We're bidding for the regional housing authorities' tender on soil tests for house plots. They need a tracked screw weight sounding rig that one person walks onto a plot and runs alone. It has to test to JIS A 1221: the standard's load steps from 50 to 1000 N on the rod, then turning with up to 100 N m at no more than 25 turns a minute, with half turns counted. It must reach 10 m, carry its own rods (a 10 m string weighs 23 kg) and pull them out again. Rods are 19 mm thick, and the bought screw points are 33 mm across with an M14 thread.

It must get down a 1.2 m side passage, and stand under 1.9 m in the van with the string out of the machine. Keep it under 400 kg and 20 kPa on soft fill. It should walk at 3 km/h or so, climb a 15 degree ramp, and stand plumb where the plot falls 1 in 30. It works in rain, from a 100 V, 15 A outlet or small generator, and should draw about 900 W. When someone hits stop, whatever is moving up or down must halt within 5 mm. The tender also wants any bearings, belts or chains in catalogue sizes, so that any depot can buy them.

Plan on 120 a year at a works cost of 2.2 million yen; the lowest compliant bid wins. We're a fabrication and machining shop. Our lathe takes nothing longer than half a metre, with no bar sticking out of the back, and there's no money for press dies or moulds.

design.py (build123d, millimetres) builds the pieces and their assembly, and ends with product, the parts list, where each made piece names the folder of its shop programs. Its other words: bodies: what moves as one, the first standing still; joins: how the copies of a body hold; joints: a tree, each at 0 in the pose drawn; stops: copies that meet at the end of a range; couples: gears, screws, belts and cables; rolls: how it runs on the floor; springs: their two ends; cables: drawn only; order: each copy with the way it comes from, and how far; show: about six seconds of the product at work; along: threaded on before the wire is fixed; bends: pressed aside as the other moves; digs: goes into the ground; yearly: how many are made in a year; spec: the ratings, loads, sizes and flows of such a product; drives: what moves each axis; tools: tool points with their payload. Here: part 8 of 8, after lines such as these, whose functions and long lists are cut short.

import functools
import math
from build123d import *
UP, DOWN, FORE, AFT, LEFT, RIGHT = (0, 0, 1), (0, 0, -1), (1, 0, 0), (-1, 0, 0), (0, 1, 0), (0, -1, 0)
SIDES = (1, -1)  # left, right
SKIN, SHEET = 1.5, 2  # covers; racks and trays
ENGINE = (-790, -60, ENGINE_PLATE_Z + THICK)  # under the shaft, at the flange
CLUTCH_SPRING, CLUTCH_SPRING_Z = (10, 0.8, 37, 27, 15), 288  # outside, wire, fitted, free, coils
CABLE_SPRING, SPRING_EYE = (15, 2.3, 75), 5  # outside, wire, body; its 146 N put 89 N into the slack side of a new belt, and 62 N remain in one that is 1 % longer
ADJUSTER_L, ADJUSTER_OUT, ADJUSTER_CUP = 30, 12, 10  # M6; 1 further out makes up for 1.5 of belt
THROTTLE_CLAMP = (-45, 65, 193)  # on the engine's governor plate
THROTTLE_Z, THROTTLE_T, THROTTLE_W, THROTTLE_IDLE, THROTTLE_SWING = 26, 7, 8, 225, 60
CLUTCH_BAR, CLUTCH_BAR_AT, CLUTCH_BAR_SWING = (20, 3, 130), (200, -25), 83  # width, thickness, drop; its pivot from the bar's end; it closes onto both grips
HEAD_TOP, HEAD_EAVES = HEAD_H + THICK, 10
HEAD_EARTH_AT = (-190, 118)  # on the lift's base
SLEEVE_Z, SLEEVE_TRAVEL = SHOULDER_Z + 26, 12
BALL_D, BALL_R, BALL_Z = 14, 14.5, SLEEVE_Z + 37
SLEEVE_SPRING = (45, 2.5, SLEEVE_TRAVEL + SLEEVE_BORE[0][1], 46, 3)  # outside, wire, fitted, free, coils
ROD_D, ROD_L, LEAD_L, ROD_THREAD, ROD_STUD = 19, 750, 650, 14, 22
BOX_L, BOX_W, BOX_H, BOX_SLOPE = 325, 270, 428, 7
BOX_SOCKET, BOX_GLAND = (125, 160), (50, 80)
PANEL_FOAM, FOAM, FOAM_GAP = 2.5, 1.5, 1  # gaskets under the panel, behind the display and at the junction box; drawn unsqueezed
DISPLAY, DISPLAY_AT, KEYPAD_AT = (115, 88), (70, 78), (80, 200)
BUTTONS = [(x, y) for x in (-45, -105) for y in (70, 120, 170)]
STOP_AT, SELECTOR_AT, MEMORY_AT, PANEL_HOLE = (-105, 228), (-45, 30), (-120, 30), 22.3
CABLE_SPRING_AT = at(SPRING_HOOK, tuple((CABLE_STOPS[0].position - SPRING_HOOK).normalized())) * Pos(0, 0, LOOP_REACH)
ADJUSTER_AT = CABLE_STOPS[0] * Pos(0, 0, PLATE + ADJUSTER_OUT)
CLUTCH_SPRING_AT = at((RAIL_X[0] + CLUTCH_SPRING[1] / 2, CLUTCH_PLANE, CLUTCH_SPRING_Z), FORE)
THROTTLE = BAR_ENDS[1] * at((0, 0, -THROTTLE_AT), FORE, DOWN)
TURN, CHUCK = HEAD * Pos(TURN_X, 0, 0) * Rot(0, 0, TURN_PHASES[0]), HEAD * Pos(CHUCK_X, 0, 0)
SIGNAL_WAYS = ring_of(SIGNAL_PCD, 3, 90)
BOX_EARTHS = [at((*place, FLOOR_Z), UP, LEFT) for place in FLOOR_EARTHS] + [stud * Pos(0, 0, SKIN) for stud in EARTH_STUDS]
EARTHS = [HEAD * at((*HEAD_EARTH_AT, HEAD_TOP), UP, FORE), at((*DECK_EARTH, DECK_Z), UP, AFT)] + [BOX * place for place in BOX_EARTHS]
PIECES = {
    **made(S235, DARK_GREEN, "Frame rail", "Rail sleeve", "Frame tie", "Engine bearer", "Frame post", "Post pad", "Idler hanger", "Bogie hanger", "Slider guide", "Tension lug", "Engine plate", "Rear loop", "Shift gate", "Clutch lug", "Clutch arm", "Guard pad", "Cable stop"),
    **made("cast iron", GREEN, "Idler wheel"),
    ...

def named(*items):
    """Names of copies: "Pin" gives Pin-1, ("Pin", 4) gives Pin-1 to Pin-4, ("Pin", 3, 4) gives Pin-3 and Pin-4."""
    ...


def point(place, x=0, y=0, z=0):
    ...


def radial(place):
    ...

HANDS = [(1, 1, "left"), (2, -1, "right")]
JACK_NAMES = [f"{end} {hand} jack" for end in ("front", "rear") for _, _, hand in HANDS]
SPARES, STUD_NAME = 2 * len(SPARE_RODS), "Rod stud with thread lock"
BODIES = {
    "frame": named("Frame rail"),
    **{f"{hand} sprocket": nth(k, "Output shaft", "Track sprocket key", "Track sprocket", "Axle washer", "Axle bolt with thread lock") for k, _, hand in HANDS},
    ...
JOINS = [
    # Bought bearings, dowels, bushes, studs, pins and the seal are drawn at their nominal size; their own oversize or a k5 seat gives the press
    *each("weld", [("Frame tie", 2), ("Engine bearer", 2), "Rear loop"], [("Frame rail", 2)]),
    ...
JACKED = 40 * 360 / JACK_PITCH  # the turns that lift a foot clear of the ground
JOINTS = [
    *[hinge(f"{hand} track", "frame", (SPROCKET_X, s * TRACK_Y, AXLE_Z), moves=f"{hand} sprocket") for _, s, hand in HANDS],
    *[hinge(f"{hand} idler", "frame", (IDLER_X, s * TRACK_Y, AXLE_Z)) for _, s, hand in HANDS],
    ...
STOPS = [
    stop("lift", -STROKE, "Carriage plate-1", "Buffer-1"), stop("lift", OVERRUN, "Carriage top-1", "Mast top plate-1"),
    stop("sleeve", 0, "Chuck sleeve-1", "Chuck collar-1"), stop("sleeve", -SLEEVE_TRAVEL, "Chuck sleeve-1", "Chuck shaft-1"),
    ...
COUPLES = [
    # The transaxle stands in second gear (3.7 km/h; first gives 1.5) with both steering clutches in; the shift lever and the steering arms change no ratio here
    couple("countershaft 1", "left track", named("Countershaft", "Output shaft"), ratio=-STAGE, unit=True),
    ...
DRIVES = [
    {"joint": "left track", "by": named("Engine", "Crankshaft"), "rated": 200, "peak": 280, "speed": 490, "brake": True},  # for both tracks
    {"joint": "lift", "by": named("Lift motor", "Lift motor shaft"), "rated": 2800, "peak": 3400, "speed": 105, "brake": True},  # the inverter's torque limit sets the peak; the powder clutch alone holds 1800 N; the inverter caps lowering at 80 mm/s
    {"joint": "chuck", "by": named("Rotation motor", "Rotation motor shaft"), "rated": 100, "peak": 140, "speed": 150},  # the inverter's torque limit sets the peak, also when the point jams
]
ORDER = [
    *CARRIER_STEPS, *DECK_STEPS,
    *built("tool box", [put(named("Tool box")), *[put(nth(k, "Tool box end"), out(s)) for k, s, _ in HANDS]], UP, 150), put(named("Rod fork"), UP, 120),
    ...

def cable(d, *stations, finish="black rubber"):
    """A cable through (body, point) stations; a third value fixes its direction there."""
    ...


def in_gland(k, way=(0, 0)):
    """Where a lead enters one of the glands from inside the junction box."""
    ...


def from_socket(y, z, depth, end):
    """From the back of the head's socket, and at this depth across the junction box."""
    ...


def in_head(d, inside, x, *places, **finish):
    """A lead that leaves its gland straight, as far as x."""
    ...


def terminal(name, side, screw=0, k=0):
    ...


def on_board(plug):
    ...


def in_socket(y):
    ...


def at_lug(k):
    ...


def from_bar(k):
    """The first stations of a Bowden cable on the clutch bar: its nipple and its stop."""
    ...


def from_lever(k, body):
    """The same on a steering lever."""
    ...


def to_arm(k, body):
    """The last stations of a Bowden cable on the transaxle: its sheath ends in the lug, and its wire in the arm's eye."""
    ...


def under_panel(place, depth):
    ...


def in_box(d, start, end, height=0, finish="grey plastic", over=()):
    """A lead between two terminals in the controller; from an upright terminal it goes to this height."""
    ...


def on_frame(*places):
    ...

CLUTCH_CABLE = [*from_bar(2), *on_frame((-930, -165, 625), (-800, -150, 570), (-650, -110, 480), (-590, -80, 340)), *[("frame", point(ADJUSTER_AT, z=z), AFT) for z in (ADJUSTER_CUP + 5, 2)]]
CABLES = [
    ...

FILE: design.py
    in_box(4, on_board("display"), under_panel(DISPLAY_AT, FOAM_GAP + 28)),
    in_box(4, under_panel(MEMORY_AT, 42 - SKIN), under_panel((DISPLAY_AT[0] - 40, DISPLAY_AT[1] - 20), FOAM_GAP + 28), 320),
    in_box(3, on_board("keypad"), under_panel(KEYPAD_AT, -SKIN)),
    *[in_box(3, on_board("buttons"), under_panel(place, 42 - SKIN)) for place in BUTTONS],
    in_box(4, on_board("stop"), under_panel(STOP_AT, 42 - SKIN), 305),
    *[in_box(2.4, at_lug(k), end, 0, "green plastic", [point(BOX_EARTHS[k], 28, 0, rise)]) for k, end, rise in (
        (0, ((12 - BOX_L / 2, *BOX_GLAND), FORE), 60), (1, terminal("filter", 1, 3), 40), (1, in_socket(32), 70), (2, at_lug(4), 90), (3, at_lug(5), 40), (2, at_lug(6), 90))],
    in_head(3.5, from_socket(65, 128, 9, in_gland(3, SIGNAL_WAYS[2])), -143, (-143, 91, HEAD_TOP + 2), (-143, HEAD_EARTH_AT[1], HEAD_TOP + 2), (HEAD_EARTH_AT[0] + 12, HEAD_EARTH_AT[1], HEAD_TOP + 2), finish="green plastic"),
    cable(2.4, ("frame", point(EARTHS[-1], 11, 0, 2), DOWN), ("frame", point(EARTHS[1], 50, -10, 30)), ("frame", point(EARTHS[1], 11, 0, 2), FORE), finish="green plastic"),
    *[cable(5, *from_lever(k, f"{hand} steering lever"), *on_frame((-950, s * 195, 670), (-1000, s * 120, 480), (-1010, s * 92, 290), (-925, s * 70, 210)), *to_arm(k, f"{hand} steering arm")) for k, s, hand in HANDS],
    cable(5, *CLUTCH_CABLE[1:]),
    cable(2, *CLUTCH_CABLE, ("frame", point(ADJUSTER_AT, z=-ADJUSTER_L), AFT), ("clutch arm", point(CABLE_SPRING_AT, z=CABLE_SPRING[2] + 1.5 * (CABLE_SPRING[0] - CABLE_SPRING[1])), AFT)),
    cable(5, *from_bar(1), *on_frame((-965, 165, 620), (-950, 160, 540), (-975, 135, 420), (-975, 104, 260), (-915, 78, 125)), *to_arm(3, "brake arm")),
    cable(5, ("throttle", point(THROTTLE, 12, 0, THROTTLE_Z + THROTTLE_T / 2), radial(THROTTLE)), ("frame", point(THROTTLE, 28, 0, THROTTLE_Z + THROTTLE_T / 2), radial(THROTTLE)),
          *on_frame((-1030, -165, 782), (-995, -130, 745), (-955, -100, 670), (-938, -70, 560), (-905, -20, 482)), ("frame", point(Pos(*ENGINE), *THROTTLE_CLAMP), FORE)),
]

product = {
    "name": "Tracked screw weight sounding rig",
    "yearly": 120,
    "pieces": PIECES,
    "bodies": BODIES,
    "joins": JOINS,
    "joints": JOINTS,
    "stops": STOPS,
    "couples": COUPLES,
    "drives": DRIVES,
    "tools": [{"on": "Chuck shaft-1", "at": point(CHUCK, z=BALL_Z), "payload_kg": 23}],  # 10 m of rod
    "rolls": {"along": list(FORE), "wheels": [[f"{hand} track", f"Track sprocket-{k}"] for k, _, hand in HANDS]},
    "bends": [["Drive belt-1", "Tension roller-1"]],
    "springs": [
        {"copy": "Sleeve spring-1", "from": ["spindle", point(CHUCK, z=SLEEVE_Z - SLEEVE_TRAVEL)], "to": ["sleeve", point(CHUCK, z=SLEEVE_Z - SLEEVE_TRAVEL + SLEEVE_SPRING[2])]},
        {"copy": "Clutch spring-1", "from": ["frame", point(CLUTCH_SPRING_AT)], "to": ["clutch arm", point(CLUTCH_SPRING_AT, z=CLUTCH_SPRING[2])]},
    ],
    # Rails. 100 V, 15 A from the site's generator: supply lead, earth leakage breaker behind its flap, filter; then through the first fuse the 24 V supply, and through the contactor both inverters.
    # 200 V three-phase, 2.5 A from each inverter: lift motor (2.0 A) and rotation motor (2.0 A), through the head cable and the sealed junction box behind its socket.
    # 24 V, 3.1 A from the supply through the second fuse and the control switch to the control board: powder clutch 0.8 A (Q1), lift brake 0.83 A (Q2, through the head cable and two cores of the lift motor's lead), contactor coil 0.15 A (Q3), display 0.17 A, encoder and three proximity switches 0.1 A.
    # 5 V, 0.5 A from the board's converter: processor, keypad, push buttons and the RS-485 line to the inverters, the display and the data sockets.
    # The stop button lies in the 24 V feed of clutch, brake and contactor: it drops the contactor and lets the brake fall in.
    # Protective earth goes from the supply lead to a screw of its own in the controller's floor, and from there to filter, case, door, panel and, through the head cable, the head.
    # A lead from the case earths the deck; frame, handlebars and mast rest are bolted to it on bare metal.
    # The carrier has no electrics but its engine's magneto and stop switch; five Bowden cables work the throttle, the belt clutch, the brake and the steering clutches.
    "cables": CABLES,
    "order": ORDER,
    "show": [
        {"move": {"lift": -ROD_L, "chuck": -1080}, "seconds": 2.6, "steady": True},
        {"move": {"lift": 0}, "seconds": 1},
        {"move": {f"{name} {part}": way * JACKED for name in JACK_NAMES for part, way in zip(("foot", "nut"), SIDES)}, "seconds": 0.8},
        {"move": {"throttle": THROTTLE_SWING, "clutch bar": CLUTCH_BAR_SWING}, "seconds": 0.4},
        {"move": {"roll": 500}, "seconds": 1.6},
    ],
    "digs": named("Screw point", "Lead rod", STUD_NAME, "Rod"),
    "spec": {
        "grams": 367000,
        "volts": 100,
        "watts": 900,
        "loads": [{"on": "Chuck shaft-1", "newtons": 1000, "way": list(UP)}, {"joint": "chuck", "newton_metres": 100}],
    },
}
